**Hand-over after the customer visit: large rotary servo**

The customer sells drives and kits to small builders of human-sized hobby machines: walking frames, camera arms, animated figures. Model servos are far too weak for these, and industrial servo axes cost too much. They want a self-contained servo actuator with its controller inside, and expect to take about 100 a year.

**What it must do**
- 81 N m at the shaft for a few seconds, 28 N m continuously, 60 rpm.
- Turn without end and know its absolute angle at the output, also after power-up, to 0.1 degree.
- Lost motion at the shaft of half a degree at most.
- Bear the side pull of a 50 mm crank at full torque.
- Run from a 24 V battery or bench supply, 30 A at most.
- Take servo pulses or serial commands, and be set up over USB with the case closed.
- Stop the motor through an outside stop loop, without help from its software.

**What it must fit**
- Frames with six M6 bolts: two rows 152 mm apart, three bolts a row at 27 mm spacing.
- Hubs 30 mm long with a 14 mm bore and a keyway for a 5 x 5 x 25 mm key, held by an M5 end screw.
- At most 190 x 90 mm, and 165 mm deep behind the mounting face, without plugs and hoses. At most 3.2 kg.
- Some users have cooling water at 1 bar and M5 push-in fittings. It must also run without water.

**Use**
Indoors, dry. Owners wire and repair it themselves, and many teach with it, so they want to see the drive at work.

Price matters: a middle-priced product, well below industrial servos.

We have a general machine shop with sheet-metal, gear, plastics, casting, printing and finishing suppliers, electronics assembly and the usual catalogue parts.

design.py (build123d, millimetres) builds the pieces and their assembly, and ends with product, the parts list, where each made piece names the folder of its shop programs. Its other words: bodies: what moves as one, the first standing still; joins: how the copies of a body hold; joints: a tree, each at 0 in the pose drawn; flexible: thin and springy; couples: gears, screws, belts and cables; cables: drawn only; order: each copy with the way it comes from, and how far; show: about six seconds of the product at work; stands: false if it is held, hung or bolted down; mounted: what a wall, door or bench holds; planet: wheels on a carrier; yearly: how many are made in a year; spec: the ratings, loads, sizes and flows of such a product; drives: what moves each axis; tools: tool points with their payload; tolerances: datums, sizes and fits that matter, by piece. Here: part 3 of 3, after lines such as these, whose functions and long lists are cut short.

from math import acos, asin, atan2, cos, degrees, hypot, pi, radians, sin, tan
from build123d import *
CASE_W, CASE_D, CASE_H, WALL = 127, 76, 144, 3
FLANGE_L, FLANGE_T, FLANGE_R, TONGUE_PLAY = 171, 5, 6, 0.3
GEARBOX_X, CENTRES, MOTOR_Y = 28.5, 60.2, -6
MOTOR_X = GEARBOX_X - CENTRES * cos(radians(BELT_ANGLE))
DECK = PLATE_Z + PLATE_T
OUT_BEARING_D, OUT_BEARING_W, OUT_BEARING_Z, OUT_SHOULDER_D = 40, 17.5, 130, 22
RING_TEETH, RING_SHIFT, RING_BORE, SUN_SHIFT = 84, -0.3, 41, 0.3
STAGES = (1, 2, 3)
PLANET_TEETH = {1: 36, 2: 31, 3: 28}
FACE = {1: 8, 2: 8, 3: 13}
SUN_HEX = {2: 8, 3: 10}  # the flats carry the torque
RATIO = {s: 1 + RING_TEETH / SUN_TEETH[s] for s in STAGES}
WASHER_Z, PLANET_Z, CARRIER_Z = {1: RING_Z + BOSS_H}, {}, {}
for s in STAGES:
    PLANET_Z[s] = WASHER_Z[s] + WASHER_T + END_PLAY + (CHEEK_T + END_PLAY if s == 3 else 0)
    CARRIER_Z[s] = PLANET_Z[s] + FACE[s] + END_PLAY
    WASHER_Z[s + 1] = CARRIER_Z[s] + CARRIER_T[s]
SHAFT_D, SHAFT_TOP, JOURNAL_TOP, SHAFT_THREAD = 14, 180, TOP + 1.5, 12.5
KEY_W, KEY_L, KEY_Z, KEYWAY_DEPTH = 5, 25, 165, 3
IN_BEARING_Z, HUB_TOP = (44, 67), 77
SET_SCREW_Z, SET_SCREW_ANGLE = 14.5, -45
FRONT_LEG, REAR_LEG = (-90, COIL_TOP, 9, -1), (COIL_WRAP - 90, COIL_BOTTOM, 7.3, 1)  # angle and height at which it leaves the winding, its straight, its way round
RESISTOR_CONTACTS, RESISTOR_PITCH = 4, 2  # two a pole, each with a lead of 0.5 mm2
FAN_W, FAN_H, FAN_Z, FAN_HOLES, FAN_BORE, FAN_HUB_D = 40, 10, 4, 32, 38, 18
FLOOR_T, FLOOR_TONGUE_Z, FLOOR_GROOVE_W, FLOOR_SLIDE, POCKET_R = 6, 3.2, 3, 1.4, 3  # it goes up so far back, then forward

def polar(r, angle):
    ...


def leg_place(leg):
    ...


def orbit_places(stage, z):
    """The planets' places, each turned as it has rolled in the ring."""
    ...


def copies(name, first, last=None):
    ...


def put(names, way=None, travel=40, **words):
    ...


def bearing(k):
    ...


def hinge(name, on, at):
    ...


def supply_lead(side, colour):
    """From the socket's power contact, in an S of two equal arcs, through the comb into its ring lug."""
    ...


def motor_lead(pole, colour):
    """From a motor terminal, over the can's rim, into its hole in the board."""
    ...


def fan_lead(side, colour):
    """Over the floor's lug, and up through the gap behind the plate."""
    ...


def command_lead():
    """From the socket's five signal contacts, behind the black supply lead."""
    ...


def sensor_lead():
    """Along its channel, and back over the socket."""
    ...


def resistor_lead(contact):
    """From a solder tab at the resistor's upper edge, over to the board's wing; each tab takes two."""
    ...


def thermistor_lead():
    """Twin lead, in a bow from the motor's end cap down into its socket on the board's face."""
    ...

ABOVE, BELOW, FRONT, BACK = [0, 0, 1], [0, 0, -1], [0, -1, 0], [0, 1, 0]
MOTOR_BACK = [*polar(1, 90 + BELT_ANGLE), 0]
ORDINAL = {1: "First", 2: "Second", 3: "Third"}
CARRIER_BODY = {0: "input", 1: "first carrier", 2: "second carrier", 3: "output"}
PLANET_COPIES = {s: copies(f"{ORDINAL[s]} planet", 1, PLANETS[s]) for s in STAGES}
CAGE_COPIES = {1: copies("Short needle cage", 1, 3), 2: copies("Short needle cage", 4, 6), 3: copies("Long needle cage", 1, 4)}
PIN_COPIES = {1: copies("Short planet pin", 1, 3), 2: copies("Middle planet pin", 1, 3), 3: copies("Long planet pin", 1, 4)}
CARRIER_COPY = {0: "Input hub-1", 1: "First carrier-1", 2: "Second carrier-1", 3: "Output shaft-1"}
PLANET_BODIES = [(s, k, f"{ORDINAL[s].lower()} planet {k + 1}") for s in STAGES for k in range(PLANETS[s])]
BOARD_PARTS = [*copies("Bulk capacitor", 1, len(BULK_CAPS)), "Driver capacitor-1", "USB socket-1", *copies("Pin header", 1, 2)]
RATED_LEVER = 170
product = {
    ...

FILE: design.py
    "joins": [
        *[["Flange-1", f"Case {wall}-1", "glue"] for wall in ("front", "left", "right")],  # elastic MS polymer, along the front's tongue and under the ears
        ["Warning label-1", "Flange-1", "glue"],  # self-adhesive
        *[["Case front-1", f"Case {wall}-1", "glue"] for wall in ("left", "right")],  # solvent cement
        *[[c, CARRIER_COPY[s], "press"] for s in STAGES for c in PIN_COPIES[s]],
        ["First sun-1", "Input hub-1", "press"],
        *[[f"{ORDINAL[s]} sun-1", CARRIER_COPY[s - 1], "glue"] for s in SUN_HEX],  # retaining compound takes up the hexagon's play
        *[[c, "Cheek-1", "press"] for c in (*PIN_COPIES[3], *copies("Cheek dowel", 1, 2))],
        *[[c, "Output shaft-1", "press"] for c in (*copies("Cheek dowel", 1, 2), "Output bearing inner ring-1")],
        ["Output bearing outer ring-1", "Front cap-1", "press"],
        *[[c, "Input hub-1", "press"] for c in copies("Bearing inner ring", 1, 2)],
        *[[c, "Input housing-1", "press"] for c in copies("Bearing outer ring", 1, 2)],
        *[[c, "Sensor bracket-1", "press"] for c in copies("Head dowel", 1, 2)],
        *[[c, "Ring housing-1", "press"] for c in copies("Dowel", 1, 2)],
        ["Key-1", "Output shaft-1", "press"],
        ["Adapter-1", "Input hub-1", "press"],
        ["Large pulley-1", "Adapter-1", "press"],
        ["Rod bearing outer ring-1", "Adapter-1", "glue"],  # retaining compound
        ["Sensor rod-1", "Output shaft-1", "glue"],  # retaining compound
        ["Magnet-1", "Magnet hub-1", "glue"],
        ["Coil-1", "Motor stator-1", "press"],  # wound undersize and twisted open to go on, it grips by its spring, on thermal paste
        *[[c, "Coil-1", "solder"] for c in copies("Water port", 1, 2)],
        *[[c, "Board bracket-1", "glue"] for c in ("Thermal pad-1", "Gap filler-1")],
        ["Thermistor-1", "Motor stator-1", "glue"],  # thermal epoxy
        *[[c, "Board-1", "solder"] for c in (*BOARD_PARTS, *copies("Supply terminal", 1, 2))],
        *[[c, "Board bracket-1", "press"] for c in copies("Standoff", 1, 4)],
        ["Lead comb-1", "Inner plate-1", "glue"],  # cyanoacrylate
        *[[c, "Floor-1", "glue"] for c in copies("Floor lug", 1, 2)],  # solvent cement
        # The knurled inserts are pressed in hot.
        *[[c, "Floor-1", "press"] for c in copies("Fan insert", 1, 4)],
        *[[f"Lug insert-{k}", f"Floor lug-{k}", "press"] for k in (1, 2)],
    ],
    # The cheek is screwed to the webs while their pin and dowel holes are reamed; the two are match-marked, and stay a pair.
    "tolerances": {"together": [["Output shaft", "Cheek"]]},
    "joints": [
        hinge("output", "frame", (GEARBOX_X, 0, OUT_BEARING_Z + OUT_BEARING_W / 2)),  # turns without end; limits are set in the controller
        *[hinge(CARRIER_BODY[s], "frame", (GEARBOX_X, 0, CARRIER_Z[s])) for s in (2, 1)],
        hinge("input", "frame", (GEARBOX_X, 0, IN_BEARING_Z[1])),
        *[hinge(name, CARRIER_BODY[s], orbit_places(s, PLANET_Z[s] + FACE[s] / 2)[k].position) for s, k, name in PLANET_BODIES],
        hinge("motor", "frame", (MOTOR_X, MOTOR_Y, DECK)),
        hinge("fan", "frame", (MOTOR_X, MOTOR_Y, FAN_Z + FAN_H / 2)),
    ],
    "couples": [
        *[{"follows": CARRIER_BODY[s - 1], "drive": CARRIER_BODY[s], "ratio": RATIO[s], "between": [f"{ORDINAL[s]} sun-1", PLANET_COPIES[s][0]], "planet": True} for s in reversed(STAGES)],
        *[{"follows": name, "drive": CARRIER_BODY[s], "ratio": -RING_TEETH / PLANET_TEETH[s], "between": [PLANET_COPIES[s][k], "Ring housing-1"], "planet": True} for s, k, name in PLANET_BODIES],
        {"follows": "motor", "drive": "input", "between": ["Small pulley-1", "Large pulley-1"], "belt": "Belt-1"},
    ],
    # Peak: 0.3 N m at the 30 A limit x 2 x 160 x 0.85 = 81 N m. Rated: the motor's 198 W, 0.105 N m, give 28 N m. 19200 rpm / 320 = 60 rpm.
    "drives": [{"joint": "output", "by": ["Motor stator-1", "Motor rotor-1"], "rated": 28, "peak": 81, "speed": 360, "brake": False}],
    # Rated load: 16.6 kg on the user's lever of 170, 27.7 N m. At 500 that mass stalls the motor; its thermistor and a current-time limit allow this for seconds only.
    "tools": [{"on": "Output shaft-1", "at": [GEARBOX_X + RATED_LEVER, 0, KEY_Z], "payload_kg": 16.6}],
    # 24 V, 30 A: an outside supply with its own fuse feeds the D-sub's two power contacts, then the board's H-bridge (HIP4082, four IRFS4310Z), then the motor.
    # A shunt in the motor's line and a window comparator chop the bridge at 32 A either way, a mean of 30 A. Five polymer capacitors bear 15 A of ripple.
    # The controller reads the same shunt in every switching period, and cuts the duty until duty times current is 29.7 A; board and fan bring the supply to 29.95 A.
    # Braking: from 32.1 V down to 30.4 V, above a full battery's 29.4 V, a chopper switches the 1.8 ohm resistor (540 W; the motor returns 480 W at most),
    # whose heat goes into the gearbox.
    # 12 V, 0.1 A: LM317L on the board, for the gate driver. 5 V, 0.6 A: LMR16006 on the board, for the controller, the logic, the USB chip,
    # the Hall sensor (PWM to the capture input), the motor's thermistor (analogue input) and the fan.
    # Command lead: ground, serial in and out, servo pulse, and the stop loop. When the outside stop button opens that loop, a latch takes the bridge from the controller
    # and shorts the motor, within the 30 A limit, until the loop is shut and the controller starts anew. The rated load then sinks at 4 rpm: there is no holding brake.
    "cables": [
        supply_lead(-1, "red"), supply_lead(1, "black"), motor_lead(0, "red"), motor_lead(1, "black"), command_lead(),
        sensor_lead(), fan_lead(-1, "black"), fan_lead(1, "red"), *[resistor_lead(k) for k in range(RESISTOR_CONTACTS)], thermistor_lead(),
    ],
    "order": [
        {"group": "output shaft", "steps": [
            put("Output shaft-1"), put("Sensor rod-1", BELOW), put(PIN_COPIES[3], BELOW), put(copies("Cheek dowel", 1, 2), BELOW),
            put(CAGE_COPIES[3], BELOW), put(PLANET_COPIES[3], BELOW), put("Cheek-1", BELOW, 120), put(copies("Cheek screw", 1, 2), BELOW)]},
        *[{"group": CARRIER_BODY[s], "steps": [put(CARRIER_COPY[s]), put(f"{ORDINAL[s + 1]} sun-1", ABOVE), put(PIN_COPIES[s], BELOW)]} for s in (2, 1)],
        {"group": "input hub", "steps": [put("Input hub-1"), put("First sun-1", ABOVE)]},
        {"group": "adapter", "steps": [put("Adapter-1"), put("Large pulley-1", BELOW), put(["Rod bearing inner ring-1", "Rod bearing outer ring-1"], BELOW)]},
        {"group": "input end", "steps": [
            put("Input housing-1"), put("Bore circlip-1", BELOW), put("Bore circlip-2", ABOVE), put(bearing(1), BELOW), put("Bearing spacer-1", ABOVE), put(bearing(2), ABOVE),
            put("@input hub", ABOVE, 60),  # with a tube under the lower inner ring; the spacer backs the upper one
            put("Shaft circlip-2", BELOW), put("@adapter", BELOW),  # pressed against the hub's collar, not through the bearings
            put("Braking resistor-1", BACK), put(copies("Resistor screw", 1, 2), BACK)]},
        {"group": "ring", "steps": [put("Ring housing-1"), put(copies("Dowel", 1, 2), ABOVE), put("Grease plug-1", FRONT)]},
        {"group": "magnet hub", "steps": [put("Magnet hub-1"), put("Magnet-1", BELOW)]},
        {"group": "bracket", "steps": [put("Board bracket-1"), put(copies("Standoff", 1, 4), FRONT), put("Thermal pad-1", BACK)]},
        {"group": "board", "steps": [put("Board-1"), put(BOARD_PARTS, FRONT), put(copies("Supply terminal", 1, 2), BACK)]},
        {"group": "coil", "steps": [put("Coil-1"), put(copies("Water port", 1, 2), BELOW)]},
        {"group": "sensor", "steps": [put("Sensor bracket-1"), put(copies("Head dowel", 1, 2), ABOVE), put("Hall sensor-1", BELOW), put(copies("Sensor screw", 1, 2), BELOW)]},
        {"group": "drive", "steps": [
            put("Front cap-1"), put(["Output bearing inner ring-1", "Output bearing outer ring-1"], ABOVE),
            put("@output shaft", BELOW, 70), put("Shaft circlip-1", ABOVE),  # with a tube on the inner ring
            put("@ring", BELOW, 150), put(copies("Cap screw", 1, 4), ABOVE, 60),
            put("Thrust washer-3", BELOW, 120), put("@second carrier", BELOW, 120),
            *[step for s in (2, 1) for step in (
                put(CAGE_COPIES[s], BELOW, 120), put(PLANET_COPIES[s], BELOW, 120), put(f"Thrust washer-{s}", BELOW, 120),
                put("@" + (CARRIER_BODY[s - 1] if s > 1 else "input end"), BELOW, 120))],
            put(copies("Housing screw", 1, 4), BELOW, 80),
            put("Inner plate-1", BELOW, 50), put(copies("Plate screw", 1, 4), BELOW), put("Lead comb-1", BACK),
            put(["Motor stator-1", "Motor rotor-1"], ABOVE, 170), put(copies("Motor screw", 1, 2), BELOW),
            put("Thermistor-1", ABOVE), put("Small pulley-1", BELOW), put("Pulley screw-1", MOTOR_BACK),
            put("Belt-1", in_place="wound"),  # laid slack round the large pulley, then slid up onto the small one, with the motor moved inward
            put("Flange collar-1", BELOW), put("Pulley screw-2", MOTOR_BACK),
            put("@magnet hub", BELOW), put("Set screw-1", [*polar(1, SET_SCREW_ANGLE), 0], 60),
            put("@sensor", BELOW), put("Head screw-1", BELOW),
            put("@coil", ABOVE, 170, turn={"at": [MOTOR_X, MOTOR_Y, DECK], "axis": ABOVE, "angle": 8}),  # the rear port passes the notch, then the coil is turned home
            put("@bracket", BACK), put(copies("Bracket screw", 1, 2), ABOVE, 140), put("Gap filler-1", in_place="poured"),
            put("@board", BACK), put(copies("Board screw", 1, 4), BACK)]},
        *[{"group": f"lug {k}", "steps": [put(f"Floor lug-{k}"), put(f"Lug insert-{k}", BACK)]} for k in (1, 2)],
        {"group": "floor", "steps": [
            put("Floor-1"), put(copies("Fan insert", 1, 4), ABOVE), put("@lug 1", ABOVE), put("@lug 2", ABOVE),
            put(["Fan frame-1", "Fan impeller-1"], ABOVE), put(copies("Fan screw", 1, 4), ABOVE),
            put("Socket-1", ABOVE), put(copies("Jack post", 1, 2), BELOW)]},
        put("Case front-1"), put("Case left-1", [-1, 0, 0]), put("Case right-1", [1, 0, 0]), put("Flange-1", ABOVE), put("Warning label-1", ABOVE),
        put("@drive", BELOW, 190), put(copies("Flange screw", 1, 4), ABOVE, 60),
        put("@floor", path=[[0, FLOOR_SLIDE, 0], [0, 0, -40]]),
        # The floor's leads are laid into comb and notch, screwed on and plugged in through the open back.
        put(copies("Ring lug", 1, 2), BACK), put(copies("Terminal screw", 1, 2), BACK),
        put("Case back-1", BELOW, 160), put([*copies("Back screw", 1, 2), *copies("Floor screw", 1, 2)], BACK), put("Key-1", [1, 0, 0], 80),
    ],
    "show": [
        {"move": {"output": 90, "fan": 1080}, "seconds": 1.2},
        {"move": {"output": -90, "fan": 2520}, "seconds": 1.6},
        {"move": {"output": 360, "fan": 5040}, "seconds": 3, "steady": True},
    ],
    "stands": False,
    "mounted": ["Flange-1"],
    "spec": {
        "size": [FLANGE_L, CASE_D, SHAFT_TOP],
        "grams": 2800,
        "volts": 24, "watts": 720,  # at the 30 A limit
        # The peak torque, and the pull that it makes on a crank or pulley of 50 radius
        "loads": [{"joint": "output", "newton_metres": 81}, {"on": "Output shaft-1", "newtons": 1620, "way": FRONT, "at": [GEARBOX_X, 0, KEY_Z]}],
        # Cooling water is optional: the user screws two push-in fittings into the ports from outside.
        "flows": [{"of": "water", "bar": 1, "in": [*leg_place(REAR_LEG), 2], "out": [*leg_place(FRONT_LEG), 2], "bore": 2.5}],
        "mates": [["Output shaft-1", "M5"], ["Water port-1", "M5"], ["Water port-2", "M5"]],
    },
}
